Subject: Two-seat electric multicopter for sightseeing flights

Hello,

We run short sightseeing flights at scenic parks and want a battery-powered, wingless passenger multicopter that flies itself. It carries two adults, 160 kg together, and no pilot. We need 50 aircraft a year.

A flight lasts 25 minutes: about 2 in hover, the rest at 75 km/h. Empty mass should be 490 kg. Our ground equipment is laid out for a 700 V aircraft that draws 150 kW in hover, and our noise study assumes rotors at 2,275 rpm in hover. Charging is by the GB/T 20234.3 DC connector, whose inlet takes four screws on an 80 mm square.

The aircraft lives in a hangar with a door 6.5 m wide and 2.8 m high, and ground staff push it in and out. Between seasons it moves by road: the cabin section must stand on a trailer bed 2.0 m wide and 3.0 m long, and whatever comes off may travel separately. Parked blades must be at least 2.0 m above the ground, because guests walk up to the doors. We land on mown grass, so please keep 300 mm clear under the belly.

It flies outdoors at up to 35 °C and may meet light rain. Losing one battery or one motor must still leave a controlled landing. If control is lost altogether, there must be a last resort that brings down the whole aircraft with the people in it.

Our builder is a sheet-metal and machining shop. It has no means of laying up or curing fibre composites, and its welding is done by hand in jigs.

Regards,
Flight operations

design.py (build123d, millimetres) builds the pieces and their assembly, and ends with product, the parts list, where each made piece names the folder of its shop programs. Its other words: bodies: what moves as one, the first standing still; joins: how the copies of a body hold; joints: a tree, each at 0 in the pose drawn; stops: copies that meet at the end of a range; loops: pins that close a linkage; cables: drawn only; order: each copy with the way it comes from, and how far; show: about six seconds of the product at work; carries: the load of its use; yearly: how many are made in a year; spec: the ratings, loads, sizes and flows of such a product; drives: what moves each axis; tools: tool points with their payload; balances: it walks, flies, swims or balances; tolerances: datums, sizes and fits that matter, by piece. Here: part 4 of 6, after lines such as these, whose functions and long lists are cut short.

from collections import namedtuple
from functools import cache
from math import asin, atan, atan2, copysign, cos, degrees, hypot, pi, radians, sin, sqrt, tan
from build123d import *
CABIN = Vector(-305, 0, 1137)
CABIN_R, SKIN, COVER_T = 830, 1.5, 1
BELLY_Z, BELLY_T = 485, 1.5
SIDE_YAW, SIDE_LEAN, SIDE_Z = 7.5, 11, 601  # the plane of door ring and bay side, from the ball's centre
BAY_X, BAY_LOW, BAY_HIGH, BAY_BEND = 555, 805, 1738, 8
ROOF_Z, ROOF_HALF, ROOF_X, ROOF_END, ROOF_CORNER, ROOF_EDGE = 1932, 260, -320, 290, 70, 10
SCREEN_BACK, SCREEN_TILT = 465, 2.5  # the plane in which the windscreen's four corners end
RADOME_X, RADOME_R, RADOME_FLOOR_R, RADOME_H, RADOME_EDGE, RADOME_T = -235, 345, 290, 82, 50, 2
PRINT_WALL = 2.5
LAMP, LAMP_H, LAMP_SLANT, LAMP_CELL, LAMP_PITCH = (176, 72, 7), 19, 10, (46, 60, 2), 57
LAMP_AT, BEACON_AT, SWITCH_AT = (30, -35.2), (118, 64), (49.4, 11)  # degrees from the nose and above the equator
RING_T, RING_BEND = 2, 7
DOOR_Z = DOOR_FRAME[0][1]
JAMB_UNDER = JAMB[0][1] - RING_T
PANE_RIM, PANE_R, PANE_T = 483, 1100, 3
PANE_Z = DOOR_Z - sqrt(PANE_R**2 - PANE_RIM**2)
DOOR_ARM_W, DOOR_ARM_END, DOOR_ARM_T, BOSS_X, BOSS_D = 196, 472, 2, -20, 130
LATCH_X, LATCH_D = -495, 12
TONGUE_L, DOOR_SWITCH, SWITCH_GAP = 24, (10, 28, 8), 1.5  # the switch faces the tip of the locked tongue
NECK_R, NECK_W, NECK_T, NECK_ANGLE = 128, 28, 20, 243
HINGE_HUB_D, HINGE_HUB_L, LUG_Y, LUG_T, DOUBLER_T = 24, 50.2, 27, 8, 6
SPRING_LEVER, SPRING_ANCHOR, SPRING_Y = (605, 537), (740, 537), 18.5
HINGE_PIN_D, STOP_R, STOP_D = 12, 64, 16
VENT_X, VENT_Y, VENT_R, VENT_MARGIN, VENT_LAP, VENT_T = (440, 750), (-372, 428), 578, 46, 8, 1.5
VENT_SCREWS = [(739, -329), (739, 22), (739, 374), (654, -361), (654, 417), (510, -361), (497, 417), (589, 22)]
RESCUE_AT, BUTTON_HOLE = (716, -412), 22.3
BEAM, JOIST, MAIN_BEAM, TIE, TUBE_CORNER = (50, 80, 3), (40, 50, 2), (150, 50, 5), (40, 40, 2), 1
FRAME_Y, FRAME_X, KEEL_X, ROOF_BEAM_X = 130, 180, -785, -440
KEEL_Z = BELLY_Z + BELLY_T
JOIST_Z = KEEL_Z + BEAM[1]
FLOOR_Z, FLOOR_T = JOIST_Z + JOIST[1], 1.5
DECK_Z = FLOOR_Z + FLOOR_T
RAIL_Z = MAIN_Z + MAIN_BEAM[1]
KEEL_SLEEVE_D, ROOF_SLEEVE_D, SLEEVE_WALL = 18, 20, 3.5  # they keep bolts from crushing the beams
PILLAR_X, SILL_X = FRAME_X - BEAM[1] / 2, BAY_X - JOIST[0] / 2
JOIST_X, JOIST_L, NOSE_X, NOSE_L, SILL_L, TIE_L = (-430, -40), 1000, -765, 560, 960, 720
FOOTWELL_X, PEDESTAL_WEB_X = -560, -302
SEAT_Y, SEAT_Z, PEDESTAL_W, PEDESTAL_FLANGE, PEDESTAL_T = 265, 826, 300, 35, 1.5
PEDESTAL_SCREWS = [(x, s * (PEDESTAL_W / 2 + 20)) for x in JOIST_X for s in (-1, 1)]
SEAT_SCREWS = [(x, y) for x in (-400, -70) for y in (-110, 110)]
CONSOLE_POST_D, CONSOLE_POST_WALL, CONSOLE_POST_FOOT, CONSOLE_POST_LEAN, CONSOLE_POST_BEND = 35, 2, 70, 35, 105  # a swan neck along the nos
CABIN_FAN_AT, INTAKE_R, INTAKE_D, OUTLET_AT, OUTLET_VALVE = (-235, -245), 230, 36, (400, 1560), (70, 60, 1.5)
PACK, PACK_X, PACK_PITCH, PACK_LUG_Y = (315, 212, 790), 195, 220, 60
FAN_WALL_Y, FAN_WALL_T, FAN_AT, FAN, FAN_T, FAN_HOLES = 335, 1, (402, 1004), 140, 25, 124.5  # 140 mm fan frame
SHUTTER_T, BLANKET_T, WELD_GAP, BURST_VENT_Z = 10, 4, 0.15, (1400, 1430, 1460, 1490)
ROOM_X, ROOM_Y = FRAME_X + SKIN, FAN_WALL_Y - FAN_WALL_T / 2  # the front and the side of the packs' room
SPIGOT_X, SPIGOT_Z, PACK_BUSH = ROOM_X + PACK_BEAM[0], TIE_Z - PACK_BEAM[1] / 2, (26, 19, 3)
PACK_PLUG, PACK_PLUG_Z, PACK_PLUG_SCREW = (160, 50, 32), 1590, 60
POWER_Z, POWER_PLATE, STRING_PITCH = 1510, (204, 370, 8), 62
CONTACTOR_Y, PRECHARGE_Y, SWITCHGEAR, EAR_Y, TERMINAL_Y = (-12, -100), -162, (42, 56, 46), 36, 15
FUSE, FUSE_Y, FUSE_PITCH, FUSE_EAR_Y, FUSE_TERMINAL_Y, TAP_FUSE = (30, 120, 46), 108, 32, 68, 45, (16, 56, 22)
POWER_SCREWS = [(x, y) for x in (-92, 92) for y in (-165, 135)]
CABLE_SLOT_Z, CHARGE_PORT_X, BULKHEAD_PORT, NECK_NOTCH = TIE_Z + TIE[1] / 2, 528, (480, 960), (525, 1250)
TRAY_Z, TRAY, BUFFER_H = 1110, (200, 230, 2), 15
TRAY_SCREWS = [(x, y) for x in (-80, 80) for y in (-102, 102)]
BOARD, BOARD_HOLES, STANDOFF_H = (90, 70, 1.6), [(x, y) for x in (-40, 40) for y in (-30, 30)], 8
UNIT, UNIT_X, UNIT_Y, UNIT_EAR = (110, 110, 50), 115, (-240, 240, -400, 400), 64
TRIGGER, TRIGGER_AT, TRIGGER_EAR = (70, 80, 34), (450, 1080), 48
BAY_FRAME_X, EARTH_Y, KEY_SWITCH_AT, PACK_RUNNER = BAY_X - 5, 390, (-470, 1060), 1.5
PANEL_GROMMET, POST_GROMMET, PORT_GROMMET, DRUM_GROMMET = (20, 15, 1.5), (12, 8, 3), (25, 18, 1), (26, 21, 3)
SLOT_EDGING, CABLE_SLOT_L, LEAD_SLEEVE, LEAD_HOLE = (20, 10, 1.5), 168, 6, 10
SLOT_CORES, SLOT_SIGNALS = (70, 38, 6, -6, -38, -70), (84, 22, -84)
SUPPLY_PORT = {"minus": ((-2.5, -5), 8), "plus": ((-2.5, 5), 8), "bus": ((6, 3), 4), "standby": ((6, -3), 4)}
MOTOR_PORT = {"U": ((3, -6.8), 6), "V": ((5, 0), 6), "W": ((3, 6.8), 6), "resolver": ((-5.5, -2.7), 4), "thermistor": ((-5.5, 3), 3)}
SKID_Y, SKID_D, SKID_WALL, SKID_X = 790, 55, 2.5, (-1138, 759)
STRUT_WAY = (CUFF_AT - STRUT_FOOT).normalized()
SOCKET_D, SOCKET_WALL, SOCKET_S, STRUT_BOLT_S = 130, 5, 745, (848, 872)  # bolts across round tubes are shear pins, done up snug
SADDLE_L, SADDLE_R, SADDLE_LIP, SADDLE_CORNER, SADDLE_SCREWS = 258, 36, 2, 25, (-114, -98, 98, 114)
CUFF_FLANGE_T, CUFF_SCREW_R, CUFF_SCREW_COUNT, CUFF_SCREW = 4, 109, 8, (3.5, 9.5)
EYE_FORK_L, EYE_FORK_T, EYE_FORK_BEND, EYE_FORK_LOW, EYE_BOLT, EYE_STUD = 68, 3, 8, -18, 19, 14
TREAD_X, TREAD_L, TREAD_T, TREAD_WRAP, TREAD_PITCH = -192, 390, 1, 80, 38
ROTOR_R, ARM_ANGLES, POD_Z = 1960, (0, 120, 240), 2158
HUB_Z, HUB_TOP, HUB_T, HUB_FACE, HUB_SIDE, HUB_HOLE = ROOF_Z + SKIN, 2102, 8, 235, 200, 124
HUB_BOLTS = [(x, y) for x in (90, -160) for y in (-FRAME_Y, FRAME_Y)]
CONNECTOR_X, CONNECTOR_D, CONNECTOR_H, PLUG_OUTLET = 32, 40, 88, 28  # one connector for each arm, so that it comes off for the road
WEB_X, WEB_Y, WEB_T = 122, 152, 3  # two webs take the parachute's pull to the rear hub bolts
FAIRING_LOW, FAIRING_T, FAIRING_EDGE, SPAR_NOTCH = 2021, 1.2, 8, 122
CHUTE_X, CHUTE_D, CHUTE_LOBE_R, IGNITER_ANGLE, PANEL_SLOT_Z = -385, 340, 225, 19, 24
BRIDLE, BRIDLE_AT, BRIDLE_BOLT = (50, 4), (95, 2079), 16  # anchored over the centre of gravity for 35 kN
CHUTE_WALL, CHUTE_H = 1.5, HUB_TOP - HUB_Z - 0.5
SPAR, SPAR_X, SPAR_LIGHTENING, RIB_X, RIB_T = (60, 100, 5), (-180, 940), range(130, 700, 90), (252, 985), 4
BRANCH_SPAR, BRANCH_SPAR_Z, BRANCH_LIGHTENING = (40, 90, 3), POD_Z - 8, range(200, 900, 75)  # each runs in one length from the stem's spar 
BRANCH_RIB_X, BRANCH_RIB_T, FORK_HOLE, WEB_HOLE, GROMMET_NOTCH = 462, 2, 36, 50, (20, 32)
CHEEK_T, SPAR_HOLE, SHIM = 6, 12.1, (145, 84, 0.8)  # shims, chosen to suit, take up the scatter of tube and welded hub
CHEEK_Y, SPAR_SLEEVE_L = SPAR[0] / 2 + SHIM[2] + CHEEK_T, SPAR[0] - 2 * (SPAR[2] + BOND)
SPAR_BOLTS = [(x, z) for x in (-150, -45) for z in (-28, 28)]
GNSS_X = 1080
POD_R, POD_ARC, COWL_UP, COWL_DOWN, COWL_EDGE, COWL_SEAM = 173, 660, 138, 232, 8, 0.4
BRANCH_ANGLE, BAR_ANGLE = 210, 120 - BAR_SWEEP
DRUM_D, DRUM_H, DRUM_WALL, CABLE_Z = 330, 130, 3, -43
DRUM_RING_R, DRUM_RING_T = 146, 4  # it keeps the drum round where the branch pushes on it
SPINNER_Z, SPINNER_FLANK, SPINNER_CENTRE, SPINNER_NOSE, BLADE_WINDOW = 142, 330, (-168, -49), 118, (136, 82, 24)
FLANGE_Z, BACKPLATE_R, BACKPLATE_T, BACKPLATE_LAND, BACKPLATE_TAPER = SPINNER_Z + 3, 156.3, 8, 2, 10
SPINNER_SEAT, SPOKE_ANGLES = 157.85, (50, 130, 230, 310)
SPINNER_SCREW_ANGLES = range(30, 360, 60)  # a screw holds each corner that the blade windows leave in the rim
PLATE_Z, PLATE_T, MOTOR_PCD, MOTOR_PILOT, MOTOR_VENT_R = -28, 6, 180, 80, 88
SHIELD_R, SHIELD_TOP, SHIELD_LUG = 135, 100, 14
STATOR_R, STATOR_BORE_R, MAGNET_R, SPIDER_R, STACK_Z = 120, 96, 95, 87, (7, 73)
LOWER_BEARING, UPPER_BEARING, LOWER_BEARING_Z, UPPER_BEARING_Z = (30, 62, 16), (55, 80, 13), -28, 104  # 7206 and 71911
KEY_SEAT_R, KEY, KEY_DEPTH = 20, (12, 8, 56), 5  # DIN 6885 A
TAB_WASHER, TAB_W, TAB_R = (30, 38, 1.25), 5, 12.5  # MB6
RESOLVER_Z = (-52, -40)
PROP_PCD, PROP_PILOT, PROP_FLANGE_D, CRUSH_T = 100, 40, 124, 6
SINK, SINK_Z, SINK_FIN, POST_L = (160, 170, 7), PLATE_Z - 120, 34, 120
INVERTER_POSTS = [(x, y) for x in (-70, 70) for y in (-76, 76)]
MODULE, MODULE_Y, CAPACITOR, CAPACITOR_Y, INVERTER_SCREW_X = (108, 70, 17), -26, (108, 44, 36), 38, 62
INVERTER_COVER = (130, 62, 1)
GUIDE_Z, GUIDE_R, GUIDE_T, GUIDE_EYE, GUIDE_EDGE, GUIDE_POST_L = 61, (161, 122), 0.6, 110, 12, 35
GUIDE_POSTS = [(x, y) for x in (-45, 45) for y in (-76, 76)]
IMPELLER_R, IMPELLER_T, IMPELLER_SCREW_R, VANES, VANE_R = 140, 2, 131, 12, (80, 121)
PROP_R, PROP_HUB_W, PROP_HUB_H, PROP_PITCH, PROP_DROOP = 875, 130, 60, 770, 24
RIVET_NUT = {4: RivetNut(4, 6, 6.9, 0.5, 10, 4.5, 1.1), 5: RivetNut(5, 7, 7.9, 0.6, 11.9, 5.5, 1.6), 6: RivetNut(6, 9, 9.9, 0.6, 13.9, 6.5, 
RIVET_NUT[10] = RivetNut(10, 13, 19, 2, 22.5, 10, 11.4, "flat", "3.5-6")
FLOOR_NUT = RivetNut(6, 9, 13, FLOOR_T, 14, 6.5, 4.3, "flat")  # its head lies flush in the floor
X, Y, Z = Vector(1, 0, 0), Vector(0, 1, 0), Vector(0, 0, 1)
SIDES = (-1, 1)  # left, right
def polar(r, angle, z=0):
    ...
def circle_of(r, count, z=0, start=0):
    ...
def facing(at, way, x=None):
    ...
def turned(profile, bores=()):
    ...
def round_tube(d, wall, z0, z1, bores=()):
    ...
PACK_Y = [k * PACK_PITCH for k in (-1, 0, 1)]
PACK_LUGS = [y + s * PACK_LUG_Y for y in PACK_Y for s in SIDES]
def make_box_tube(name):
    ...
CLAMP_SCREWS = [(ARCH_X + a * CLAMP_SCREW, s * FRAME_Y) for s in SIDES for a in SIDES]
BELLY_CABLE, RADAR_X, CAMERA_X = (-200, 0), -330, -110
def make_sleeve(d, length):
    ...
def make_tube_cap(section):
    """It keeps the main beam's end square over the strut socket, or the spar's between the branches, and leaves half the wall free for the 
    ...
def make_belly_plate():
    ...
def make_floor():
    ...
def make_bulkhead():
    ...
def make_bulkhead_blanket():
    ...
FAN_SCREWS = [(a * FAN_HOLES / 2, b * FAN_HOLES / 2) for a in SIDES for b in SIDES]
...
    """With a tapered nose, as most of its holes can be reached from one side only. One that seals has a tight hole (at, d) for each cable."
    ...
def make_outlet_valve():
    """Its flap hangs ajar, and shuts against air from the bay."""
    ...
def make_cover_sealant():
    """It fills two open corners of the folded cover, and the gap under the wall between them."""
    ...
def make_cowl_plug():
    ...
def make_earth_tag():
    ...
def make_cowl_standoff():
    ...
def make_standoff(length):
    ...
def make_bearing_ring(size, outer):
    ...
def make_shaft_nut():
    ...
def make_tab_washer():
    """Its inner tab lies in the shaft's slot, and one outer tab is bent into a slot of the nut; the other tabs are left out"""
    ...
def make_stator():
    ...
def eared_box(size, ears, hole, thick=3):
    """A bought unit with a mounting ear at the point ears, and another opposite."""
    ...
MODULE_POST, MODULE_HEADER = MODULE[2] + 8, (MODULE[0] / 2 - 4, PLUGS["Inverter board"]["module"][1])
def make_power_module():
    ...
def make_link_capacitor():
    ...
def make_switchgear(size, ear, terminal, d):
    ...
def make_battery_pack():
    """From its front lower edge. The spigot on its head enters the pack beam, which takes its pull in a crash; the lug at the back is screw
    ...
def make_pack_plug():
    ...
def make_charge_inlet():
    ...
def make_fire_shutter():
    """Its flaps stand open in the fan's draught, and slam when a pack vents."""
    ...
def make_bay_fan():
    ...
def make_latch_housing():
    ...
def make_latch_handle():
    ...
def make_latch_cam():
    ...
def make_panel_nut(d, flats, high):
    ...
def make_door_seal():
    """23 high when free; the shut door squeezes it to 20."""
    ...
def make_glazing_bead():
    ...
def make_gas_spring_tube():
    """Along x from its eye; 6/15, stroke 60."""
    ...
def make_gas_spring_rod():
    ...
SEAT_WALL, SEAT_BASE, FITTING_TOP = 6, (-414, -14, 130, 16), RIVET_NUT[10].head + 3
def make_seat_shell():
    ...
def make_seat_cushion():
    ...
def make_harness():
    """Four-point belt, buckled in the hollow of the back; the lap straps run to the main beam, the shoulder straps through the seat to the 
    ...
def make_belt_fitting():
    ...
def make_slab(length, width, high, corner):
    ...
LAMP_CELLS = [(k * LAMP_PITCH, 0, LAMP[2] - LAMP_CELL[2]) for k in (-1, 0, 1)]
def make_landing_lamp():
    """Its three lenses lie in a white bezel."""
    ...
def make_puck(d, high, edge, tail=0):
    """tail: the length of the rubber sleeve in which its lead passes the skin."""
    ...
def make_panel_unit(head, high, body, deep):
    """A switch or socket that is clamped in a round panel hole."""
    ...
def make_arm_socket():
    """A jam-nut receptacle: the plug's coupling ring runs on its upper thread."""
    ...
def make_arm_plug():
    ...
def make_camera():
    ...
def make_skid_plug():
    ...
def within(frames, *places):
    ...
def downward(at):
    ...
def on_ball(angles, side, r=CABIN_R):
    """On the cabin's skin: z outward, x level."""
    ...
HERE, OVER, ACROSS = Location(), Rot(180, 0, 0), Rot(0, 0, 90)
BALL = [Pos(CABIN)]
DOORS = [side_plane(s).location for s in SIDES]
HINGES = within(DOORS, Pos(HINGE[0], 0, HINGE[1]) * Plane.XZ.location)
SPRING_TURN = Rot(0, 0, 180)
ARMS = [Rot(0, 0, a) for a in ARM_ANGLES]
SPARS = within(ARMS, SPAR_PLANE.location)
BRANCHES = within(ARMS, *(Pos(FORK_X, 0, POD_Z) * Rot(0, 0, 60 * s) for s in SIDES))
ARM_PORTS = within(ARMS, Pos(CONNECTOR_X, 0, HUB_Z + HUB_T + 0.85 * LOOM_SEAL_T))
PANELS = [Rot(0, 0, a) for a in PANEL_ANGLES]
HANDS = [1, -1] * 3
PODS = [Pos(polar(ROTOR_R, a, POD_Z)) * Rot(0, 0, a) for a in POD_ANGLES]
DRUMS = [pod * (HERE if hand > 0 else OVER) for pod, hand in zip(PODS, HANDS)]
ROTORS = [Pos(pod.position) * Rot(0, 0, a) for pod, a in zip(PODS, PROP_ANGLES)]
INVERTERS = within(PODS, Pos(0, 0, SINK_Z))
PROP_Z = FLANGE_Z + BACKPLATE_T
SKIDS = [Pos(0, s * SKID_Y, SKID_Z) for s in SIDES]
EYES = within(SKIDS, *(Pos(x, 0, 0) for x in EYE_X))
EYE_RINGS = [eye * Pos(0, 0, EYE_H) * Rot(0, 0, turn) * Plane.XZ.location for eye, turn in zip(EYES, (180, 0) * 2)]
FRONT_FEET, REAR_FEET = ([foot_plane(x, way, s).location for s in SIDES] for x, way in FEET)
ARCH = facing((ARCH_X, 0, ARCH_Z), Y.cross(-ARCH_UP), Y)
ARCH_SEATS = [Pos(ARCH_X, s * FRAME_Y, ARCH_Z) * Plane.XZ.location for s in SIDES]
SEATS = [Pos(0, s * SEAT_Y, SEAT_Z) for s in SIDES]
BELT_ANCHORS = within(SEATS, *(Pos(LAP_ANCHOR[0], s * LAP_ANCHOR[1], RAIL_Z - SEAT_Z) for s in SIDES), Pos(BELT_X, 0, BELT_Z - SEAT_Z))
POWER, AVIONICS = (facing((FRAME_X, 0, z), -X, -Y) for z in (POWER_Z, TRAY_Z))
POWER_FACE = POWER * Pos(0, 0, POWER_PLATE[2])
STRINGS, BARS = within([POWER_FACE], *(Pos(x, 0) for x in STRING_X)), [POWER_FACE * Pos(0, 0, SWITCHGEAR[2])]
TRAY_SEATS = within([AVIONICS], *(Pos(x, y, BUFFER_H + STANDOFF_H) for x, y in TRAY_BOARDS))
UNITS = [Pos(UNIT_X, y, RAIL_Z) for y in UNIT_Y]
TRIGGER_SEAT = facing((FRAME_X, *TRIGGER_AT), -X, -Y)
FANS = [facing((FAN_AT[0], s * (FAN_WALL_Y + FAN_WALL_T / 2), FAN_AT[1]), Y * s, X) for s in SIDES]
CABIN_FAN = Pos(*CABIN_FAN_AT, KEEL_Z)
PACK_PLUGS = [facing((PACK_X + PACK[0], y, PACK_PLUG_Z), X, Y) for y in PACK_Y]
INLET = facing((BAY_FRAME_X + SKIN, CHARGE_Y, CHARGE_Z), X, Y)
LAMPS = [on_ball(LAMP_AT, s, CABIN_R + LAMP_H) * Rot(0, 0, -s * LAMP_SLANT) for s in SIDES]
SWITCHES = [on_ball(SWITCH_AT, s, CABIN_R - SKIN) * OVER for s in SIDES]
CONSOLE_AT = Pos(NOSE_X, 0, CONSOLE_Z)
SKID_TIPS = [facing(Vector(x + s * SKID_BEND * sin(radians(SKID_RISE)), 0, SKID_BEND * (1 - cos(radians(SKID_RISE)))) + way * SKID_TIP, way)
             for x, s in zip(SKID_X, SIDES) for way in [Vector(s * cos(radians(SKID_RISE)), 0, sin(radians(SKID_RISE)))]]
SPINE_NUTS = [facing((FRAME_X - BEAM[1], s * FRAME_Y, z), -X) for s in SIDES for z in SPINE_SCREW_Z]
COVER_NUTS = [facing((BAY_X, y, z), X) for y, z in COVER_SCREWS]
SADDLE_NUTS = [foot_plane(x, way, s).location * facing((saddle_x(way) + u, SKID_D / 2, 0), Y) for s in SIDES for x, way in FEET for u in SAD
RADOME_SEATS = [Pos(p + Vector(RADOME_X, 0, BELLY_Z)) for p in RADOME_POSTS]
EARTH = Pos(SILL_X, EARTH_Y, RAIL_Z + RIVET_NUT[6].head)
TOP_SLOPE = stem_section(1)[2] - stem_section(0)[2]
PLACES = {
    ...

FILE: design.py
    "Spine screw": within(SPINE_NUTS, Pos(0, 0, RIVET_NUT[4].head + COVER_T)),
    "Left shell": BALL, "Right shell": BALL, "Windscreen": [Pos(CABIN) * Rot(0, SCREEN_TILT, 0)], "Roof": BALL, "Left bay half": BALL, "Right bay half": BALL,
    "Bay cover": [Pos(BAY_X + RIVET_NUT[5].head, 0, 0)],
    "Bay cover nut": COVER_NUTS,
    "Bay cover screw": within(COVER_NUTS, Pos(0, 0, RIVET_NUT[5].head + COVER_T)),
    "Vent panel": [door * Pos(0, 0, SIDE_Z + VENT_T / 2) * turn for door, turn in zip(DOORS, (HERE, OVER))],
    "Vent nut": [door * downward((x, -s * y, SIDE_Z - SKIN)) for door, s in zip(DOORS, SIDES) for x, y in VENT_SCREWS],
    "Vent screw": [door * Pos(x, -s * y, SIDE_Z + VENT_T) for door, s in zip(DOORS, SIDES) for x, y in VENT_SCREWS],
    "Rescue switch": [door * Pos(RESCUE_AT[0], -s * RESCUE_AT[1], SIDE_Z) for door, s in zip(DOORS, SIDES)],
    "Radome": [Pos(RADOME_X, 0, BELLY_Z)],
    "Radome post": RADOME_SEATS,
    "Radome nut": within(RADOME_SEATS, Pos(0, 0, BELLY_T)),
    "Radome washer": within(RADOME_SEATS, downward((0, 0, -RADOME_H))),
    "Radome screw": within(RADOME_SEATS, downward((0, 0, -RADOME_H - 1.3))),
    "Radar altimeter": [downward((RADAR_X, 0, BELLY_Z))],
    "Belly camera": [downward((CAMERA_X, 0, BELLY_Z))],
    "Landing lamp": LAMPS,
    "Lamp lens": within(LAMPS, *(Pos(at) for at in LAMP_CELLS)),
    "Position lamp": [on_ball(BEACON_AT, s) for s in SIDES],
    "Door jamb": DOORS, "Door frame": DOORS, "Door pane": DOORS, "Door arm": DOORS, "Door seal": DOORS, "Glazing bead": DOORS,
    "Door boss": within(DOORS, Pos(0, 0, PANE_Z) * Rot(0, degrees(asin(BOSS_X / PANE_R)), 0) * Pos(0, 0, sqrt((PANE_R + 0.05) ** 2 - DOOR_BOSS[0][0] ** 2))),
    "Hinge doubler": within(DOORS, Pos(0, 0, DOOR_Z - RING_T - DOUBLER_T)),
    "Gooseneck": HINGES,
    "Hinge hub": within(HINGES, Pos(0, 0, -HINGE_HUB_L / 2)),
    "Hinge bush": within(HINGES, Pos(0, 0, HINGE_HUB_L / 2), downward((0, 0, -HINGE_HUB_L / 2))),
    "Hinge lug": within(HINGES, Pos(0, 0, LUG_Y), Pos(0, 0, -LUG_Y - LUG_T)),
    "Door stop": within(HINGES, Pos(STOP)),
    "Hinge pin": within(HINGES, Pos(0, 0, LUG_Y + LUG_T)),
    "Hinge nut": within(HINGES, downward((0, 0, -LUG_Y - LUG_T))),
    "Gas spring tube": within(HINGES, Pos(ANCHOR + Z * SPRING_Y) * SPRING_TURN),
    "Gas spring rod": within(HINGES, Pos(LEVER + Z * SPRING_Y) * SPRING_TURN),
    "Spring pin": within(HINGES, downward(ANCHOR + Z * (LUG_Y - 12)), Pos(LEVER + Z * (NECK_T / 2 + 12))),
    "Spring spacer": within(HINGES, downward(ANCHOR + Z * LUG_Y), Pos(LEVER + Z * NECK_T / 2)),
    "Latch housing": within(DOORS, Pos(LATCH_X, 0, DOOR_Z)),
    "Latch handle": within(DOORS, Pos(LATCH_X, 0, DOOR_Z)),
    "Latch nut": within(DOORS, downward((LATCH_X, 0, DOOR_Z - RING_T))),
    "Latch cam": within(DOORS, Pos(LATCH_X, 0, DOOR_Z)),
    "Latch screw": within(DOORS, downward((LATCH_X, 0, JAMB_UNDER - 28))),
    "Door switch": within(DOORS, downward((LATCH_X - TONGUE_L - SWITCH_GAP - DOOR_SWITCH[0] / 2, 0, JAMB_UNDER))),
    "Seat pedestal": within(SEATS, Pos(0, 0, DECK_Z - SEAT_Z)),
    "Pedestal web": within(SEATS, Pos(PEDESTAL_WEB_X, 0, DECK_Z - SEAT_Z)),
    "Pedestal nut": [Pos(x, s * SEAT_Y + y, FLOOR_Z) for x, y in PEDESTAL_SCREWS for s in SIDES],

    "Pedestal screw": within(SEATS, *(Pos(x, y, DECK_Z + PEDESTAL_T - SEAT_Z) for x, y in PEDESTAL_SCREWS)),
    "Seat shell": SEATS, "Seat cushion": SEATS, "Harness": SEATS,
    "Belt fitting": within(BELT_ANCHORS, Pos(0, 0, RIVET_NUT[10].head)),
    "Belt nut": BELT_ANCHORS,
    "Belt bolt": within(BELT_ANCHORS, Pos(0, 0, FITTING_TOP)),
    "Seat screw": within(SEATS, *(downward((x, y, -PEDESTAL_T)) for x, y in SEAT_SCREWS)),
    "Console post": [Pos(NOSE_X, 0, DECK_Z)],
    "Console": [CONSOLE_AT],
    "Display": [CONSOLE_AT * DISPLAY_PLANE.location],
    "Switch pod": SWITCHES,
    "Emergency stop button": [pod * Pos(-s * SWITCH_X, 0, SWITCH_POD[2]) for pod, s in zip(SWITCHES, SIDES)],
    "Parachute button": [pod * Pos(s * SWITCH_X, 0, SWITCH_POD[2]) for pod, s in zip(SWITCHES, SIDES)],
    "Master switch": [facing((FRAME_X, *KEY_SWITCH_AT), -X)],
    "Parachute trigger": [TRIGGER_SEAT],
    "Trigger screw": within([TRIGGER_SEAT], *(Pos(0, s * TRIGGER_EAR, 3) for s in SIDES)),
    "Trigger nut": within([TRIGGER_SEAT], *(downward((0, s * TRIGGER_EAR, -SKIN)) for s in SIDES)),
    "Power plate": [POWER],
    "Power plate screw": within([POWER], *(downward((x, y, -SKIN)) for x, y in POWER_SCREWS)),
    "Fuse": within([POWER_FACE], *(Pos(x, FUSE_Y) for x in FUSE_X)),
    "Tap fuse": within([POWER_FACE], *(Pos(at) for at in TAP_FUSES)),
    "Contactor": within(STRINGS, *(Pos(0, y) for y in CONTACTOR_Y)),
    "Precharge unit": within(STRINGS, Pos(0, PRECHARGE_Y)),
    "Switchgear screw": within([POWER], *(Pos(x, y, POWER_PLATE[2] + 3) for x, y in SWITCHGEAR_SCREWS)),
    "Busbar": BARS,
    "Return bar": BARS,
    "Busbar screw": within(BARS, *(Pos(x, y, BUSBAR_T) for x in STRING_X for y in (PLUS_Y, MINUS_Y))),
    "Fuse screw": within(BARS, *(Pos(x, y, BUSBAR_T) for x, y in FUSE_FEEDS)),
    "Avionics tray": [AVIONICS * Pos(0, 0, BUFFER_H)],
    "Tray buffer": within([AVIONICS], *(Pos(x, y) for x, y in TRAY_SCREWS)),
    "Tray screw": within([AVIONICS], *(Pos(x, y, BUFFER_H + TRAY[2]) for x, y in TRAY_SCREWS), *(downward((x, y, -SKIN)) for x, y in TRAY_SCREWS)),
    "Board standoff": within([AVIONICS], *(Pos(x, y, BUFFER_H) for x, y in TRAY_STANDOFFS)),
    "Flight board": TRAY_SEATS[:3],
    "Safety board": TRAY_SEATS[3:],
    "Avionics screw": within(TRAY_SEATS, *(Pos(x, y, BOARD[2]) for x, y in BOARD_HOLES)),
    "DC converter": UNITS[:2], "Backup battery": UNITS[2:3], "Data link": UNITS[3:],
    "Unit screw": within(UNITS, *(Pos(0, s * UNIT_EAR, 3) for s in SIDES)),
    "Battery pack": [Pos(PACK_X, y, RAIL_Z) for y in PACK_Y],
    "Pack screw": [Pos(SILL_X, y, RAIL_Z + 6) for y in PACK_LUGS],
    "Pack plug": PACK_PLUGS,
    "Plug screw": within(PACK_PLUGS, *(Pos(s * PACK_PLUG_SCREW, 0, PACK_PLUG[2]) for s in SIDES)),
    "Sill nut": [Pos(SILL_X, y, RAIL_Z) for y in (*PACK_LUGS, EARTH_Y)],
    "Pack bush": [facing((SPIGOT_X, y, SPIGOT_Z), X) for y in PACK_Y],
    "Earth tag": [EARTH],
    "Earth screw": [EARTH * Pos(0, 0, 1)],
    "Bay fan": within(FANS, Pos(0, 0, SHUTTER_T)),
    "Fire shutter": FANS,
    "Fan screw": within(FANS, *(Pos(x, y, SHUTTER_T + FAN_T) for x, y in FAN_SCREWS)),
    "Fan nut": within(FANS, *(downward((x, y, -FAN_WALL_T)) for x, y in FAN_SCREWS)),
    "Cabin fan": [CABIN_FAN],
    "Cabin fan screw": within([CABIN_FAN], *(Pos(x, y, FAN_T) for x, y in FAN_SCREWS)),
    "Cabin fan nut": within([CABIN_FAN], *(downward((x, y, -BELLY_T)) for x, y in FAN_SCREWS)),
    "Outlet valve": [facing((FRAME_X, s * OUTLET_AT[0], OUTLET_AT[1]), -X, -Y) for s in SIDES],
    "Charge inlet": [INLET],
    "Inlet nut": within([INLET], *(downward((x, y, -SKIN)) for x, y in INLET_SCREWS)),
    "Inlet screw": within([INLET], *(Pos(x, y, 6) for x, y in INLET_SCREWS)),
    "Panel grommet": [downward((*BELLY_CABLE, BELLY_Z)), Pos(*BELLY_CABLE, DECK_Z), *(facing((FRAME_X, s * BULKHEAD_PORT[0], BULKHEAD_PORT[1]), -X) for s in SIDES)],
    "Slot edging": [facing((FRAME_X, 0, CABLE_SLOT_Z), -X, Y)],
    "Post grommet": [facing((NOSE_X + CONSOLE_POST_D / 2, 0, DECK_Z + CONSOLE_CABLE_Z), X)],
    "Wall grommet": [facing((CHARGE_PORT_X, ROOM_Y, PACK_PLUG_Z), -Y)],
    "Drum grommet": [pod * facing(polar(DRUM_D / 2 - DRUM_WALL, hand * BRANCH_ANGLE, CABLE_Z), polar(-1, hand * BRANCH_ANGLE)) for pod, hand in zip(PODS, HANDS)],
    "Inverter grommet": within(INVERTERS, Pos(*INVERTER_PORTS[0], INVERTER_COVER[1])),
    "Phase grommet": within(INVERTERS, Pos(*INVERTER_PORTS[1], INVERTER_COVER[1])),
    "Left skid": SKIDS[:1], "Right skid": SKIDS[1:],
    "Skid plug": within(SKIDS, *SKID_TIPS),
    "Skid tread": within(SKIDS, Pos(TREAD_X, 0, 0)),
    "Eye fork": EYES,
    "Eye ring": EYE_RINGS,
    "Ring screw": within(EYES, *(downward((s * EYE_STUD, 0, EYE_FORK_TOP - EYE_FORK_T)) for s in SIDES)),
    "Ear screw": within(EYE_RINGS, facing(EAR_SEAT, EAR.y_dir)),
    "Eye screw": [eye * facing((s * EYE_BOLT, side * EYE_FORK_HALF, 0), Y * side) for eye, side in zip(EYES, sorted(SIDES * 2)) for s in SIDES],
    "Eye nut": [eye * facing((s * EYE_BOLT, -side * EYE_FORK_HALF, 0), -Y * side) for eye, side in zip(EYES, sorted(SIDES * 2)) for s in SIDES],
    "Front arch": [ARCH],
    "Arch saddle": ARCH_SEATS, "Arch clamp": ARCH_SEATS,
    "Keel sleeve": [Pos(x, y, KEEL_Z) for x, y in CLAMP_SCREWS],
    "Clamp screw": [Pos(x, y, JOIST_Z) for x, y in CLAMP_SCREWS],
    "Front foot": FRONT_FEET,
    "Rear strut": REAR_FEET,
    "Saddle nut": SADDLE_NUTS,
    "Saddle screw": within(SADDLE_NUTS, Pos(0, 0, SADDLE_R - SKID_D / 2)),
    "Left strut socket": [socket_plane(-1).location], "Right strut socket": [socket_plane(1).location],
    "Strut bolt": [foot * facing(leg_plane(STRUT_WAY, at).origin + Z * s * SOCKET_D / 2, Z * s) for foot, s in zip(REAR_FEET, SIDES) for at in STRUT_BOLT_S],
    "Strut nut": [foot * facing(leg_plane(STRUT_WAY, at).origin - Z * s * SOCKET_D / 2, -Z * s) for foot, s in zip(REAR_FEET, SIDES) for at in STRUT_BOLT_S],
    "Strut cuff": [cuff_plane(s).location for s in SIDES],
    "Strut gaiter": [cuff_plane(s).location for s in SIDES],
    "Cuff screw": [cuff_plane(s).location * facing(CUFF_CENTRE + way * (CABIN_R + CUFF_FLANGE_T), way) for s in SIDES for way in CUFF_SCREWS],
    "Lower hub plate": [Pos(0, 0, HUB_Z)],
    "Upper hub plate": [Pos(0, 0, HUB_TOP - HUB_T)],
    "Hub cheek": within(ARMS, *(Pos(0, s * (CHEEK_Y - CHEEK_T / 2), 0) * Plane.XZ.location for s in SIDES)),
    "Hub web": [Pos(WEB_X, 0, 0) * Rot(0, 0, turn) for turn in (180, 0)],
    "Loom seal": [Pos(0, 0, HUB_Z + HUB_T)],
    "Arm socket": ARM_PORTS,
    "Socket nut": within(ARMS, downward((CONNECTOR_X, 0, HUB_Z))),
    "Arm plug": ARM_PORTS,
    "Roof sleeve": [Pos(x, y, ROOF_Z - BEAM[1]) for x, y in HUB_BOLTS[::2] + HUB_BOLTS[1::2]],
    "Hub bolt": [downward((x, y, ROOF_Z - BEAM[1])) for x, y in HUB_BOLTS],
    "Hub nut": [Pos(x, y, HUB_Z + HUB_T) for x, y in HUB_BOLTS],
    "Hub panel": within(PANELS, Pos(HUB_SIDE, 0, 0)),
    "Hub panel screw": within(PANELS, *(facing((HUB_SIDE + SKIN, y, z), X) for y, z in HUB_PANEL_SCREWS)),
    "Hub fairing": [HERE],
    "Fairing screw": [Pos(p + Z * (HUB_TOP + FAIRING_T)) for p in FAIRING_SCREWS],
    "Radio antenna": [Pos(LEADS[0] + Z * (HUB_TOP + FAIRING_T))],
    "Parachute can": [Pos(CHUTE_X, 0, HUB_Z)],
    "Parachute": [Pos(CHUTE_X, 0, HUB_Z)],
    "Parachute lid": [Pos(CHUTE_X, 0, HUB_TOP + FAIRING_T)],
    "Bridle": [HERE],
    "Bridle bolt": [facing((BRIDLE_AT[0], CHEEK_Y, BRIDLE_AT[1]), Y)],
    "Bridle nut": [facing((BRIDLE_AT[0], -CHEEK_Y, BRIDLE_AT[1]), -Y, X)],
    "Arm spar": SPARS,
    "Spar cap": within(SPARS, facing(X * SPAR_X[1], X, Y)),
    "Left branch spar": within(BRANCHES[1::2], Pos(0, 0, BRANCH_SPAR_Z - POD_Z)),
    "Right branch spar": within(BRANCHES[2::2] + BRANCHES[:1], Pos(0, 0, BRANCH_SPAR_Z - POD_Z)),
    "Spar sleeve": within(SPARS, *(facing((x, -SPAR_SLEEVE_L / 2, z), Y) for x, z in SPAR_BOLTS)),
    "Spar shim": within(SPARS, *(Pos(0, s * (SPAR[0] + SHIM[2]) / 2, 0) * Plane.XZ.location for s in SIDES)),
    "Spar bolt": within(SPARS, *(facing((x, CHEEK_Y, z), Y) for x, z in SPAR_BOLTS)),
    "Spar nut": within(SPARS, *(facing((x, -CHEEK_Y, z), -Y) for x, z in SPAR_BOLTS)),
    "Root rib": within(ARMS, Pos(RIB_X[0], 0, 0)),
    "Outer rib": within(ARMS, Pos(RIB_X[1], 0, 0)),
    "Branch rib": within(BRANCHES, Pos(BRANCH_RIB_X, 0, 0)),
    "Upper arm shell": ARMS, "Lower arm shell": ARMS,
    "GNSS antenna": within(ARMS, facing((GNSS_X, 0, stem_section(GNSS_X)[2]), (-TOP_SLOPE, 0, 1))),
    "Ring bar": within(PANELS, Pos(BAR_CROWN, 0, POD_Z) * ACROSS),
    "Bar plug": within(DRUMS, facing(polar(DRUM_D / 2, BAR_ANGLE), polar(1, BAR_ANGLE), Z)),
    "Bar screw": within(DRUMS, *(facing(polar(BAR_SCREW_R + 0.02, BAR_ANGLE + a, z), polar(1, BAR_ANGLE + a)) for a, z in BAR_SCREWS)),
    "Bar nut": within(DRUMS, *(facing(polar(DRUM_D / 2 - DRUM_WALL - 0.08, BAR_ANGLE + a, z), polar(-1, BAR_ANGLE + a)) for a, z in BAR_SCREWS)),
    "Pod drum": DRUMS,
    "Drum ring": within(PODS, Pos(0, 0, DRUM_H / 2 - DRUM_RING_T)),
    "Cowl standoff": within(DRUMS, *(facing(polar(DRUM_D / 2, a, z), polar(1, a)) for a, z in COWL_SCREWS)),
    "Cowl screw": within(DRUMS, *(facing(polar(POD_R + 0.02, a, z), polar(1, a)) for a, z in COWL_SCREWS)),
    "Cowl plug": within(PODS, facing(COWL_PLUG_AT, COWL_PLUG_WAY)),
    "Left upper cowl": PODS[::2], "Right upper cowl": PODS[1::2],
    "Left lower cowl": within(PODS[::2], OVER), "Right lower cowl": within(PODS[1::2], OVER),
    "Motor plate": PODS, "Lower end shield": PODS, "Motor housing": PODS, "Upper end shield": PODS, "Motor stator": PODS, "Resolver stator": PODS,
    "Motor screw": within(PODS, *(downward(p) for p in circle_of(MOTOR_PCD / 2, 8, PLATE_Z))),
    "Stator screw": within(PODS, facing(STATOR_SCREW.at, -STATOR_SCREW.along)),
    "Tie screw": within(PODS, *(Pos(p + Z * SHIELD_TOP) for p in TIE_SCREWS)),
    "Cooling jacket": PODS,
    "Cowl seal": within(PODS, Pos(0, 0, DRUM_H / 2)),
    "Lower bearing outer ring": within(PODS, Pos(0, 0, LOWER_BEARING_Z)),
    "Lower bearing inner ring": within(ROTORS, Pos(0, 0, LOWER_BEARING_Z)),
    "Upper bearing outer ring": within(PODS, Pos(0, 0, UPPER_BEARING_Z)),
    "Upper bearing inner ring": within(ROTORS, Pos(0, 0, UPPER_BEARING_Z)),
    "Motor shaft": ROTORS, "Shaft key": ROTORS, "Rotor spider": ROTORS, "Motor magnet ring": ROTORS, "Preload spacer": ROTORS, "Resolver rotor": ROTORS,
    "Shaft nut": within(ROTORS, Pos(0, 0, LOWER_BEARING_Z - TAB_WASHER[2])),
    "Tab washer": within(ROTORS, Pos(0, 0, LOWER_BEARING_Z)),
    "Spinner backplate": within(ROTORS, Pos(0, 0, FLANGE_Z)),
    "Impeller": within(ROTORS, Pos(0, 0, FLANGE_Z)),
    "Impeller screw": within(ROTORS, *(downward(p + Z * (FLANGE_Z - IMPELLER_T)) for p in IMPELLER_SCREWS)),
    "Anticlockwise propeller": within(ROTORS[::2], Pos(0, 0, PROP_Z + PROP_HUB_H / 2)),
    "Clockwise propeller": within(ROTORS[1::2], Pos(0, 0, PROP_Z + PROP_HUB_H / 2)),
    "Crush plate": within(ROTORS, Pos(0, 0, PROP_Z + PROP_HUB_H)),
    "Crush bolt": within(ROTORS, *(Pos(p + Z * (PROP_Z + PROP_HUB_H + CRUSH_T)) for p in PROP_SCREWS)),
    "Spinner": within(ROTORS, Pos(0, 0, SPINNER_Z)),
    "Spinner screw": within(ROTORS, *(facing(polar(SPINNER_SEAT + 0.04, a, FLANGE_Z + BACKPLATE_T / 2), polar(1, a)) for a in SPINNER_SCREW_ANGLES)),
    "Inverter post": within(PODS, *(Pos(x, y, PLATE_Z) for x, y in INVERTER_POSTS)),
    "Post screw": within(INVERTERS, *(downward((x, y, -SINK[2])) for x, y in INVERTER_POSTS)),
    "Heat sink": INVERTERS, "Inverter cover": INVERTERS,
    "Power module": within(INVERTERS, Pos(0, MODULE_Y)),
    "Link capacitor": within(INVERTERS, Pos(0, CAPACITOR_Y)),
    "Module screw": within(INVERTERS, *(Pos(x, y, 3) for x, y in INVERTER_SCREWS)),
    "Inverter board": within(INVERTERS, Pos(0, MODULE_Y, MODULE_POST)),
    "Inverter board screw": within(INVERTERS, *(Pos(x, MODULE_Y + y, MODULE_POST + BOARD[2]) for x, y in BOARD_HOLES)),
    "Inverter cover screw": within(INVERTERS, *(facing((s * (SINK[0] / 2 + INVERTER_COVER[2]), 0, -SINK[2] / 2), X * s) for s in SIDES)),
    "Cover sealant": within(INVERTERS, HERE, Rot(0, 0, 180)),
    "Air guide": within(PODS, OVER),
    "Guide post": within(INVERTERS, *(Pos(x, y, -SINK[2]) for x, y in GUIDE_POSTS)),
    "Guide screw": within(PODS, *(downward((x, y, -GUIDE_FLOOR - GUIDE_T)) for x, y in GUIDE_POSTS)),
}
BEHIND = {"Rescue switch": SKIN, "Emergency stop button": PRINT_WALL, "Parachute button": PRINT_WALL, "Master switch": SKIN}
PLACES["Switch nut"] = [place * downward((0, 0, -wall)) for name, wall in BEHIND.items() for place in PLACES[name]]
PLACES["Antenna nut"] = within(PLACES["Radio antenna"], downward((0, 0, -FAIRING_T)))


def copies(name, piece):
    return [place * piece for place in PLACES[name]]


if __name__ == "__main__":
    assembly = Compound(children=[
        *copies("Keel", make_box_tube("Keel")),  # Keel
        *copies("Keel sleeve", make_sleeve(KEEL_SLEEVE_D, BEAM[1])),  # Keel sleeve
        *copies("Floor beam", make_box_tube("Floor beam")),  # Floor beam
        *copies("Nose beam", make_box_tube("Nose beam")),  # Nose beam
        *copies("Post", make_box_tube("Post")),  # Post
        *copies("Main beam", make_box_tube("Main beam")),  # Main beam
        *copies("Beam cap", make_tube_cap(MAIN_BEAM)),  # Beam cap
        *copies("Pillar", make_box_tube("Pillar")),  # Pillar
        *copies("Roof beam", make_box_tube("Roof beam")),  # Roof beam
        *copies("Roof sleeve", make_sleeve(ROOF_SLEEVE_D, BEAM[1])),  # Roof sleeve
        *copies("Battery rail", make_box_tube("Battery rail")),  # Battery rail
        *copies("Sill", make_box_tube("Sill")),  # Sill
        *copies("Top rail", make_box_tube("Top rail")),  # Top rail
        *copies("Top tie", make_box_tube("Top tie")),  # Top tie
        *copies("Pack beam", make_box_tube("Pack beam")),  # Pack beam
        *copies("Belt beam", make_box_tube("Belt beam")),  # Belt beam
        *copies("Belly plate", make_belly_plate()),  # Belly plate
        *copies("Floor", make_floor()),  # Floor
        *copies("Bulkhead", make_bulkhead()),  # Bulkhead
        *copies("Fan wall", make_fan_wall()),  # Fan wall
        *copies("Bay frame", make_bay_frame()),  # Bay frame
        *copies("Inlet frame", make_bay_frame(inlet=True)),  # Inlet frame
        *copies("Bulkhead blanket", make_bulkhead_blanket()),  # Bulkhead blanket
        *copies("Wall blanket", make_wall_blanket()),  # Wall blanket
        *copies("Spine cover", make_spine_cover()),  # Spine cover
        *copies("Spine nut", make_rivet_nut(RIVET_NUT[4])),  # Spine nut
        *copies("Spine screw", make_button_screw(4, 12)),  # Spine screw, thread lock
        *copies("Left shell", make_left_shell()),  # Left shell
        *copies("Right shell", make_right_shell()),  # Right shell
        *copies("Windscreen", make_windscreen()),  # Windscreen
        *copies("Roof", make_roof()),  # Roof
        *copies("Left bay half", make_left_bay()),  # Left bay half
        *copies("Right bay half", make_right_bay()),  # Right bay half
        *copies("Bay cover", make_bay_cover()),  # Bay cover
        *copies("Bay cover nut", make_rivet_nut(RIVET_NUT[5])),  # Bay cover nut
        *copies("Bay cover screw", make_button_screw(5, 16)),  # Bay cover screw, thread lock
        *copies("Vent panel", make_vent_panel()),  # Vent panel
        *copies("Vent nut", make_clinch_nut(4)),  # Vent nut
        *copies("Vent screw", make_button_screw(4, 8)),  # Vent screw, thread lock
        *copies("Rescue switch", make_panel_unit(30, 8, 22, 30)),  # Rescue switch
        *copies("Switch nut", make_panel_nut(22, 27, 4)),  # Switch nut
        *copies("Radome", make_radome()),  # Radome
        *copies("Radome nut", make_clinch_nut(5)),  # Radome nut
        *copies("Radome post", make_standoff(RADOME_H - RADOME_T)),  # Radome post, thread lock
        *copies("Radome washer", round_tube(14, 4.4, 0, 1.5)),  # Radome washer
        *copies("Radome screw", make_button_screw(5, 12)),  # Radome screw, nylon patch
        *copies("Radar altimeter", make_slab(108, 79, 20, 6)),  # Radar altimeter
        *copies("Belly camera", make_camera()),  # Belly camera
        *copies("Landing lamp", make_landing_lamp()),  # Landing lamp
        *copies("Lamp lens", make_slab(*LAMP_CELL[:2], LAMP_CELL[2] - 0.5, 8)),  # Lamp lens
        *copies("Position lamp", make_puck(90, 22, 20, LEAD_SLEEVE)),  # Position lamp
        *copies("Door jamb", make_door_jamb()),  # Door jamb
        *copies("Door frame", make_door_frame()),  # Door frame
        *copies("Door pane", make_door_pane()),  # Door pane
        *copies("Door arm", make_door_arm()),  # Door arm
        *copies("Door seal", make_door_seal()),  # Door seal
        *copies("Glazing bead", make_glazing_bead()),  # Glazing bead
        *copies("Door boss", make_door_boss()),  # Door boss
        *copies("Hinge doubler", make_hinge_doubler()),  # Hinge doubler
        *copies("Gooseneck", make_gooseneck()),  # Gooseneck
        *copies("Hinge hub", make_hinge_hub()),  # Hinge hub
        *copies("Hinge bush", turned([(6, -15), (7 + PRESS, -15), (7 + PRESS, 0), (10, 0), (10, 1.5), (6, 1.5)])),  # Hinge bush
        *copies("Hinge lug", make_hinge_lug()),  # Hinge lug
        *copies("Door stop", make_door_stop()),  # Door stop
        *copies("Hinge pin", make_shoulder_screw(HINGE_PIN_D, 70, 10, 16)),  # Hinge pin
        *copies("Hinge nut", make_lock_nut(10)),  # Hinge nut
        *copies("Gas spring tube", make_gas_spring_tube()),  # Gas spring tube
        *copies("Gas spring rod", make_gas_spring_rod()),  # Gas spring rod
        *copies("Spring pin", make_shoulder_screw(6, 12, 5, 8)),  # Spring pin, thread lock
        *copies("Spring spacer", round_tube(10, 1.9, 0, 5)),  # Spring spacer
        *copies("Latch housing", make_latch_housing()),  # Latch housing
        *copies("Latch nut", make_panel_nut(LATCH_D, 15, 3)),  # Latch nut
        *copies("Latch handle", make_latch_handle()),  # Latch handle
        *copies("Latch cam", make_latch_cam()),  # Latch cam
        *copies("Latch screw", make_button_screw(4, 8)),  # Latch screw, thread lock
        *copies("Door switch", make_slab(*DOOR_SWITCH, 1)),  # Door switch
        *copies("Seat pedestal", make_seat_pedestal()),  # Seat pedestal
        *copies("Pedestal web", make_pedestal_web()),  # Pedestal web
        *copies("Pedestal nut", make_rivet_nut(FLOOR_NUT)),  # Pedestal nut
        *copies("Pedestal screw", make_cap_screw(6, 20)),  # Pedestal screw, thread lock
        *copies("Seat shell", make_seat_shell()),  # Seat shell
        *copies("Seat cushion", make_seat_cushion()),  # Seat cushion
        *copies("Harness", make_harness()),  # Harness
        *copies("Belt fitting", make_belt_fitting()),  # Belt fitting
        *copies("Belt nut", make_rivet_nut(RIVET_NUT[10])),  # Belt nut
        *copies("Belt bolt", make_cap_screw(10, 30)),  # Belt bolt, thread lock
        *copies("Seat screw", make_cap_screw(6, 12)),  # Seat screw, thread lock
        *copies("Console post", make_console_post()),  # Console post
        *copies("Console", make_console()),  # Console
        *copies("Display", make_slab(290, 60, 6, 4)),  # Display
        *copies("Switch pod", make_switch_pod()),  # Switch pod
        *copies("Emergency stop button", make_panel_unit(40, 24, 22, 44)),  # Emergency stop button
        *copies("Parachute button", make_panel_unit(48, 16, 22, 44)),  # Parachute button
        *copies("Master switch", make_panel_unit(30, 9, 22, 45)),  # Master switch
        *copies("Parachute trigger", eared_box(TRIGGER, (0, TRIGGER_EAR), 4.5)),  # Parachute trigger
        *copies("Trigger screw", make_button_screw(4, 8)),  # Trigger screw, thread lock

        *copies("Trigger nut", make_clinch_nut(4)),  # Trigger nut
        *copies("Power plate", make_power_plate()),  # Power plate
        *copies("Power plate screw", make_button_screw(4, 8)),  # Power plate screw, thread lock
        *copies("Fuse", make_switchgear(FUSE, FUSE_EAR_Y, FUSE_TERMINAL_Y, 6)),  # Fuse
        *copies("Tap fuse", eared_box(TAP_FUSE, (0, EAR_Y), 4.5)),  # Tap fuse
        *copies("Contactor", make_switchgear(SWITCHGEAR, EAR_Y, TERMINAL_Y, 5)),  # Contactor
        *copies("Precharge unit", eared_box((32, 30, 30), (22, 0), 4.5)),  # Precharge unit
        *copies("Switchgear screw", make_cap_screw(4, 10)),  # Switchgear screw, thread lock
        *copies("Busbar", make_busbar()),  # Busbar
        *copies("Return bar", make_return_bar()),  # Return bar
        *copies("Busbar screw", make_cap_screw(5, 12)),  # Busbar screw, thread lock
        *copies("Fuse screw", make_cap_screw(6, 12)),  # Fuse screw, thread lock
        *copies("Avionics tray", make_avionics_tray()),  # Avionics tray
        *copies("Tray buffer", round_tube(15, 5.5, 0, BUFFER_H)),  # Tray buffer
        *copies("Tray screw", make_button_screw(4, 8)),  # Tray screw, thread lock
        *copies("Board standoff", round_tube(4.2, 0.6, 0, STANDOFF_H)),  # Board standoff
        *copies("Flight board", make_board()),  # Flight board
        *copies("Safety board", make_board()),  # Safety board
        *copies("Avionics screw", make_cap_screw(3, 6)),  # Avionics screw, thread lock
        *copies("DC converter", eared_box(UNIT, (0, UNIT_EAR), 6.5)),  # DC converter
        *copies("Backup battery", eared_box(UNIT, (0, UNIT_EAR), 6.5)),  # Backup battery
        *copies("Data link", eared_box(UNIT, (0, UNIT_EAR), 6.5)),  # Data link
        *copies("Unit screw", make_cap_screw(5, 12)),  # Unit screw, thread lock
        *copies("Battery pack", make_battery_pack()),  # Battery pack
        *copies("Sill nut", make_rivet_nut(RIVET_NUT[6])),  # Sill nut
        *copies("Pack bush", make_grommet(PACK_BUSH)),  # Pack bush
        *copies("Pack screw", make_cap_screw(6, 20)),  # Pack screw, thread lock
        *copies("Pack plug", make_pack_plug()),  # Pack plug
        *copies("Plug screw", make_cap_screw(6, 45)),  # Plug screw, nylon patch
        *copies("Earth tag", make_earth_tag()),  # Earth tag
        *copies("Earth screw", make_cap_screw(6, 20)),  # Earth screw, thread lock
        *copies("Bay fan", make_bay_fan()),  # Bay fan
        *copies("Fire shutter", make_fire_shutter()),  # Fire shutter
        *copies("Fan nut", make_clinch_nut(4)),  # Fan nut
        *copies("Fan screw", make_cap_screw(4, 40)),  # Fan screw, thread lock
        *copies("Cabin fan", make_bay_fan()),  # Cabin fan
        *copies("Cabin fan nut", make_clinch_nut(4)),  # Cabin fan nut
        *copies("Cabin fan screw", make_cap_screw(4, 30)),  # Cabin fan screw, thread lock
        *copies("Outlet valve", make_outlet_valve()),  # Outlet valve
        *copies("Charge inlet", make_charge_inlet()),  # Charge inlet
        *copies("Inlet nut", make_clinch_nut(5)),  # Inlet nut
        *copies("Inlet screw", make_button_screw(5, 12)),  # Inlet screw, thread lock
        *copies("Panel grommet", make_grommet(PANEL_GROMMET)),  # Panel grommet
        *copies("Slot edging", make_grommet(SLOT_EDGING, CABLE_SLOT_L, [((y, 0), 10) for y in SLOT_CORES] + [((y, 0), 4) for y in SLOT_SIGNALS])),  # Slot edging
        *copies("Post grommet", make_grommet(POST_GROMMET)),  # Post grommet
        *copies("Wall grommet", make_grommet(PORT_GROMMET)),  # Wall grommet
        *copies("Drum grommet", make_grommet(DRUM_GROMMET)),  # Drum grommet
        *copies("Inverter grommet", make_grommet(PORT_GROMMET, holes=SUPPLY_PORT.values())),  # Inverter grommet
        *copies("Phase grommet", make_grommet(PORT_GROMMET, holes=MOTOR_PORT.values())),  # Phase grommet
        *copies("Left skid", make_skid(-1)),  # Left skid
        *copies("Right skid", make_skid(1)),  # Right skid
        *copies("Skid plug", make_skid_plug()),  # Skid plug
        *copies("Skid tread", make_skid_tread()),  # Skid tread
        *copies("Eye fork", make_eye_fork()),  # Eye fork
        *copies("Eye ring", make_eye_ring()),  # Eye ring
        *copies("Ring screw", make_cap_screw(8, 16)),  # Ring screw, thread lock
        *copies("Ear screw", make_button_screw(6, 30)),  # Ear screw, nylon patch
        *copies("Eye screw", make_cap_screw(8, 80)),  # Eye screw
        *copies("Eye nut", make_lock_nut(8)),  # Eye nut
        *copies("Front arch", make_front_arch()),  # Front arch
        *copies("Arch saddle", make_arch_saddle()),  # Arch saddle
        *copies("Arch clamp", make_arch_clamp()),  # Arch clamp
        *copies("Clamp screw", make_cap_screw(10, 140)),  # Clamp screw, thread lock
        *copies("Front foot", make_front_foot()),  # Front foot
        *copies("Rear strut", make_rear_strut()),  # Rear strut
        *copies("Saddle nut", make_rivet_nut(RIVET_NUT[6])),  # Saddle nut
        *copies("Saddle screw", make_button_screw(6, 25)),  # Saddle screw, thread lock
        *copies("Left strut socket", make_strut_socket(-1)),  # Left strut socket
        *copies("Right strut socket", make_strut_socket(1)),  # Right strut socket
        *copies("Strut bolt", make_cap_screw(10, 150)),  # Strut bolt
        *copies("Strut nut", make_lock_nut(10)),  # Strut nut
        *copies("Strut cuff", make_strut_cuff()),  # Strut cuff
        *copies("Strut gaiter", make_strut_gaiter()),  # Strut gaiter
        *copies("Cuff screw", make_tapping_screw(*CUFF_SCREW)),  # Cuff screw
        *copies("Lower hub plate", make_lower_hub_plate()),  # Lower hub plate
        *copies("Upper hub plate", make_upper_hub_plate()),  # Upper hub plate
        *copies("Hub cheek", make_hub_cheek()),  # Hub cheek
        *copies("Hub web", make_hub_web()),  # Hub web
        *copies("Loom seal", make_loom_seal()),  # Loom seal
        *copies("Arm socket", make_arm_socket()),  # Arm socket
        *copies("Socket nut", make_panel_nut(CONNECTOR_D, 46, 5)),  # Socket nut
        *copies("Arm plug", make_arm_plug()),  # Arm plug
        *copies("Hub bolt", make_cap_screw(12, 110)),  # Hub bolt
        *copies("Hub nut", make_lock_nut(12)),  # Hub nut
        *copies("Hub panel", make_hub_panel()),  # Hub panel
        *copies("Hub panel screw", make_button_screw(4, 8)),  # Hub panel screw, thread lock
        *copies("Hub fairing", make_hub_fairing()),  # Hub fairing
        *copies("Fairing screw", make_button_screw(4, 8)),  # Fairing screw, thread lock
        *copies("Radio antenna", make_panel_unit(22, 34, 8, 14)),  # Radio antenna
        *copies("Antenna nut", make_panel_nut(8, 13, 3)),  # Antenna nut
        *copies("Parachute can", make_parachute_can()),  # Parachute can
        *copies("Parachute", make_puck(CHUTE_D - 2 * CHUTE_WALL - 1, HUB_TOP + FAIRING_T - HUB_Z, 3)),  # Parachute
        *copies("Parachute lid", make_parachute_lid()),  # Parachute lid
        *copies("Bridle", make_bridle()),  # Bridle
        *copies("Bridle bolt", make_cap_screw(BRIDLE_BOLT, 100)),  # Bridle bolt
        *copies("Bridle nut", make_lock_nut(BRIDLE_BOLT)),  # Bridle nut
        *copies("Arm spar", make_box_tube("Arm spar")),  # Arm spar
        *copies("Spar cap", make_tube_cap(SPAR)),  # Spar cap
        *copies("Left branch spar", make_branch_spar(1)),  # Left branch spar
        *copies("Right branch spar", make_branch_spar(-1)),  # Right branch spar
        *copies("Spar sleeve", make_sleeve(ROOF_SLEEVE_D, SPAR_SLEEVE_L)),  # Spar sleeve
        *copies("Spar shim", make_spar_shim()),  # Spar shim
        *copies("Spar bolt", make_cap_screw(12, 90)),  # Spar bolt
        *copies("Spar nut", make_lock_nut(12)),  # Spar nut
        *copies("Root rib", make_arm_rib(RIB_X[0])),  # Root rib
        *copies("Outer rib", make_arm_rib(RIB_X[1])),  # Outer rib
        *copies("Branch rib", make_branch_rib()),  # Branch rib
        *copies("Upper arm shell", make_arm_shell(1)),  # Upper arm shell
        *copies("Lower arm shell", make_arm_shell(-1)),  # Lower arm shell
        *copies("GNSS antenna", make_puck(90, 22, 14, LEAD_SLEEVE)),  # GNSS antenna
        *copies("Ring bar", make_ring_bar()),  # Ring bar
        *copies("Bar plug", make_bar_plug()),  # Bar plug
        *copies("Bar screw", make_sunk_screw(6, 12)),  # Bar screw, thread lock
        *copies("Bar nut", make_clinch_nut(6)),  # Bar nut
        *copies("Pod drum", make_pod_drum()),  # Pod drum
        *copies("Drum ring", make_drum_ring()),  # Drum ring
        *copies("Cowl standoff", make_cowl_standoff()),  # Cowl standoff
        *copies("Cowl screw", make_button_screw(4, 8)),  # Cowl screw, thread lock
        *copies("Cowl plug", make_cowl_plug()),  # Cowl plug
        *copies("Left upper cowl", make_upper_cowl(1)),  # Left upper cowl
        *copies("Right upper cowl", make_upper_cowl(-1)),  # Right upper cowl
        *copies("Left lower cowl", make_lower_cowl(1)),  # Left lower cowl
        *copies("Right lower cowl", make_lower_cowl(-1)),  # Right lower cowl
        *copies("Motor plate", make_motor_plate()),  # Motor plate
        *copies("Lower end shield", make_lower_shield()),  # Lower end shield
        *copies("Motor housing", make_motor_housing()),  # Motor housing
        *copies("Upper end shield", make_upper_shield()),  # Upper end shield
        *copies("Motor stator", make_stator()),  # Motor stator
        *copies("Resolver stator", round_tube(64, 15, *RESOLVER_Z)),  # Resolver stator
        *copies("Motor screw", make_cap_screw(8, 20)),  # Motor screw, thread lock
        *copies("Stator screw", make_cap_screw(6, 12)),  # Stator screw, thread lock
        *copies("Tie screw", make_cap_screw(5, 120)),  # Tie screw, thread lock
        *copies("Cooling jacket", make_cooling_jacket()),  # Cooling jacket
        *copies("Cowl seal", make_cowl_seal()),  # Cowl seal
        *copies("Lower bearing outer ring", make_bearing_ring(LOWER_BEARING, True)),  # Lower bearing outer ring
        *copies("Lower bearing inner ring", make_bearing_ring(LOWER_BEARING, False)),  # Lower bearing inner ring
        *copies("Upper bearing outer ring", make_bearing_ring(UPPER_BEARING, True)),  # Upper bearing outer ring
        *copies("Upper bearing inner ring", make_bearing_ring(UPPER_BEARING, False)),  # Upper bearing inner ring
        *copies("Motor shaft", make_motor_shaft()),  # Motor shaft
        *copies("Shaft key", key_form(KEY[1])),  # Shaft key
        *copies("Rotor spider", make_rotor_spider()),  # Rotor spider
        *copies("Motor magnet ring", round_tube(2 * MAGNET_R, MAGNET_R - SPIDER_R, *STACK_Z)),  # Motor magnet ring
        *copies("Preload spacer", make_preload_spacer()),  # Preload spacer
        *copies("Resolver rotor", round_tube(33, 6.5, RESOLVER_Z[0], SHAFT_THREAD[0])),  # Resolver rotor
        *copies("Shaft nut", make_shaft_nut()),  # Shaft nut
        *copies("Tab washer", make_tab_washer()),  # Tab washer
        *copies("Spinner backplate", make_backplate()),  # Spinner backplate
        *copies("Impeller", make_impeller()),  # Impeller
        *copies("Impeller screw", make_button_screw(4, 10)),  # Impeller screw, nylon patch
        *copies("Anticlockwise propeller", make_propeller(1)),  # Anticlockwise propeller
        *copies("Clockwise propeller", make_propeller(-1)),  # Clockwise propeller
        *copies("Crush plate", make_crush_plate()),  # Crush plate
        *copies("Crush bolt", make_cap_screw(8, 90)),  # Crush bolt, thread lock
        *copies("Spinner", make_spinner()),  # Spinner
        *copies("Spinner screw", make_button_screw(4, 8)),  # Spinner screw, thread lock
        *copies("Inverter post", make_standoff(POST_L)),  # Inverter post, thread lock
        *copies("Post screw", make_cap_screw(5, 16)),  # Post screw, thread lock
        *copies("Heat sink", make_heat_sink()),  # Heat sink
        *copies("Inverter cover", make_inverter_cover()),  # Inverter cover
        *copies("Power module", make_power_module()),  # Power module
        *copies("Link capacitor", make_link_capacitor()),  # Link capacitor
        *copies("Module screw", make_cap_screw(4, 10)),  # Module screw, thread lock
        *copies("Inverter board", make_board()),  # Inverter board
        *copies("Inverter board screw", make_cap_screw(3, 6)),  # Inverter board screw, thread lock
        *copies("Inverter cover screw", make_button_screw(4, 8)),  # Inverter cover screw, thread lock
        *copies("Cover sealant", make_cover_sealant()),  # Cover sealant
        *copies("Air guide", make_air_guide()),  # Air guide
        *copies("Guide post", make_standoff(GUIDE_POST_L)),  # Guide post, thread lock
        *copies("Guide screw", make_button_screw(5, 10)),  # Guide screw, nylon patch
    ])


# ---------------------------------------------------------------- pieces

# A heat treater ages the weldments (175 C, 8 h) and brings the castings to T6 before they are painted; their strength needs it, their steps leave it out
T6, T4, SHEET, SPUN = "aluminium 6061-T6", "aluminium 6061-T4", "aluminium 5052-H32", "aluminium 3003-H14"
EXTRUDED, CAST, STAINLESS, RACE, CASE = "aluminium 6063-T6", "aluminium A356", "stainless steel 304", "bearing steel 100Cr6", "PBT-GF30 V0"
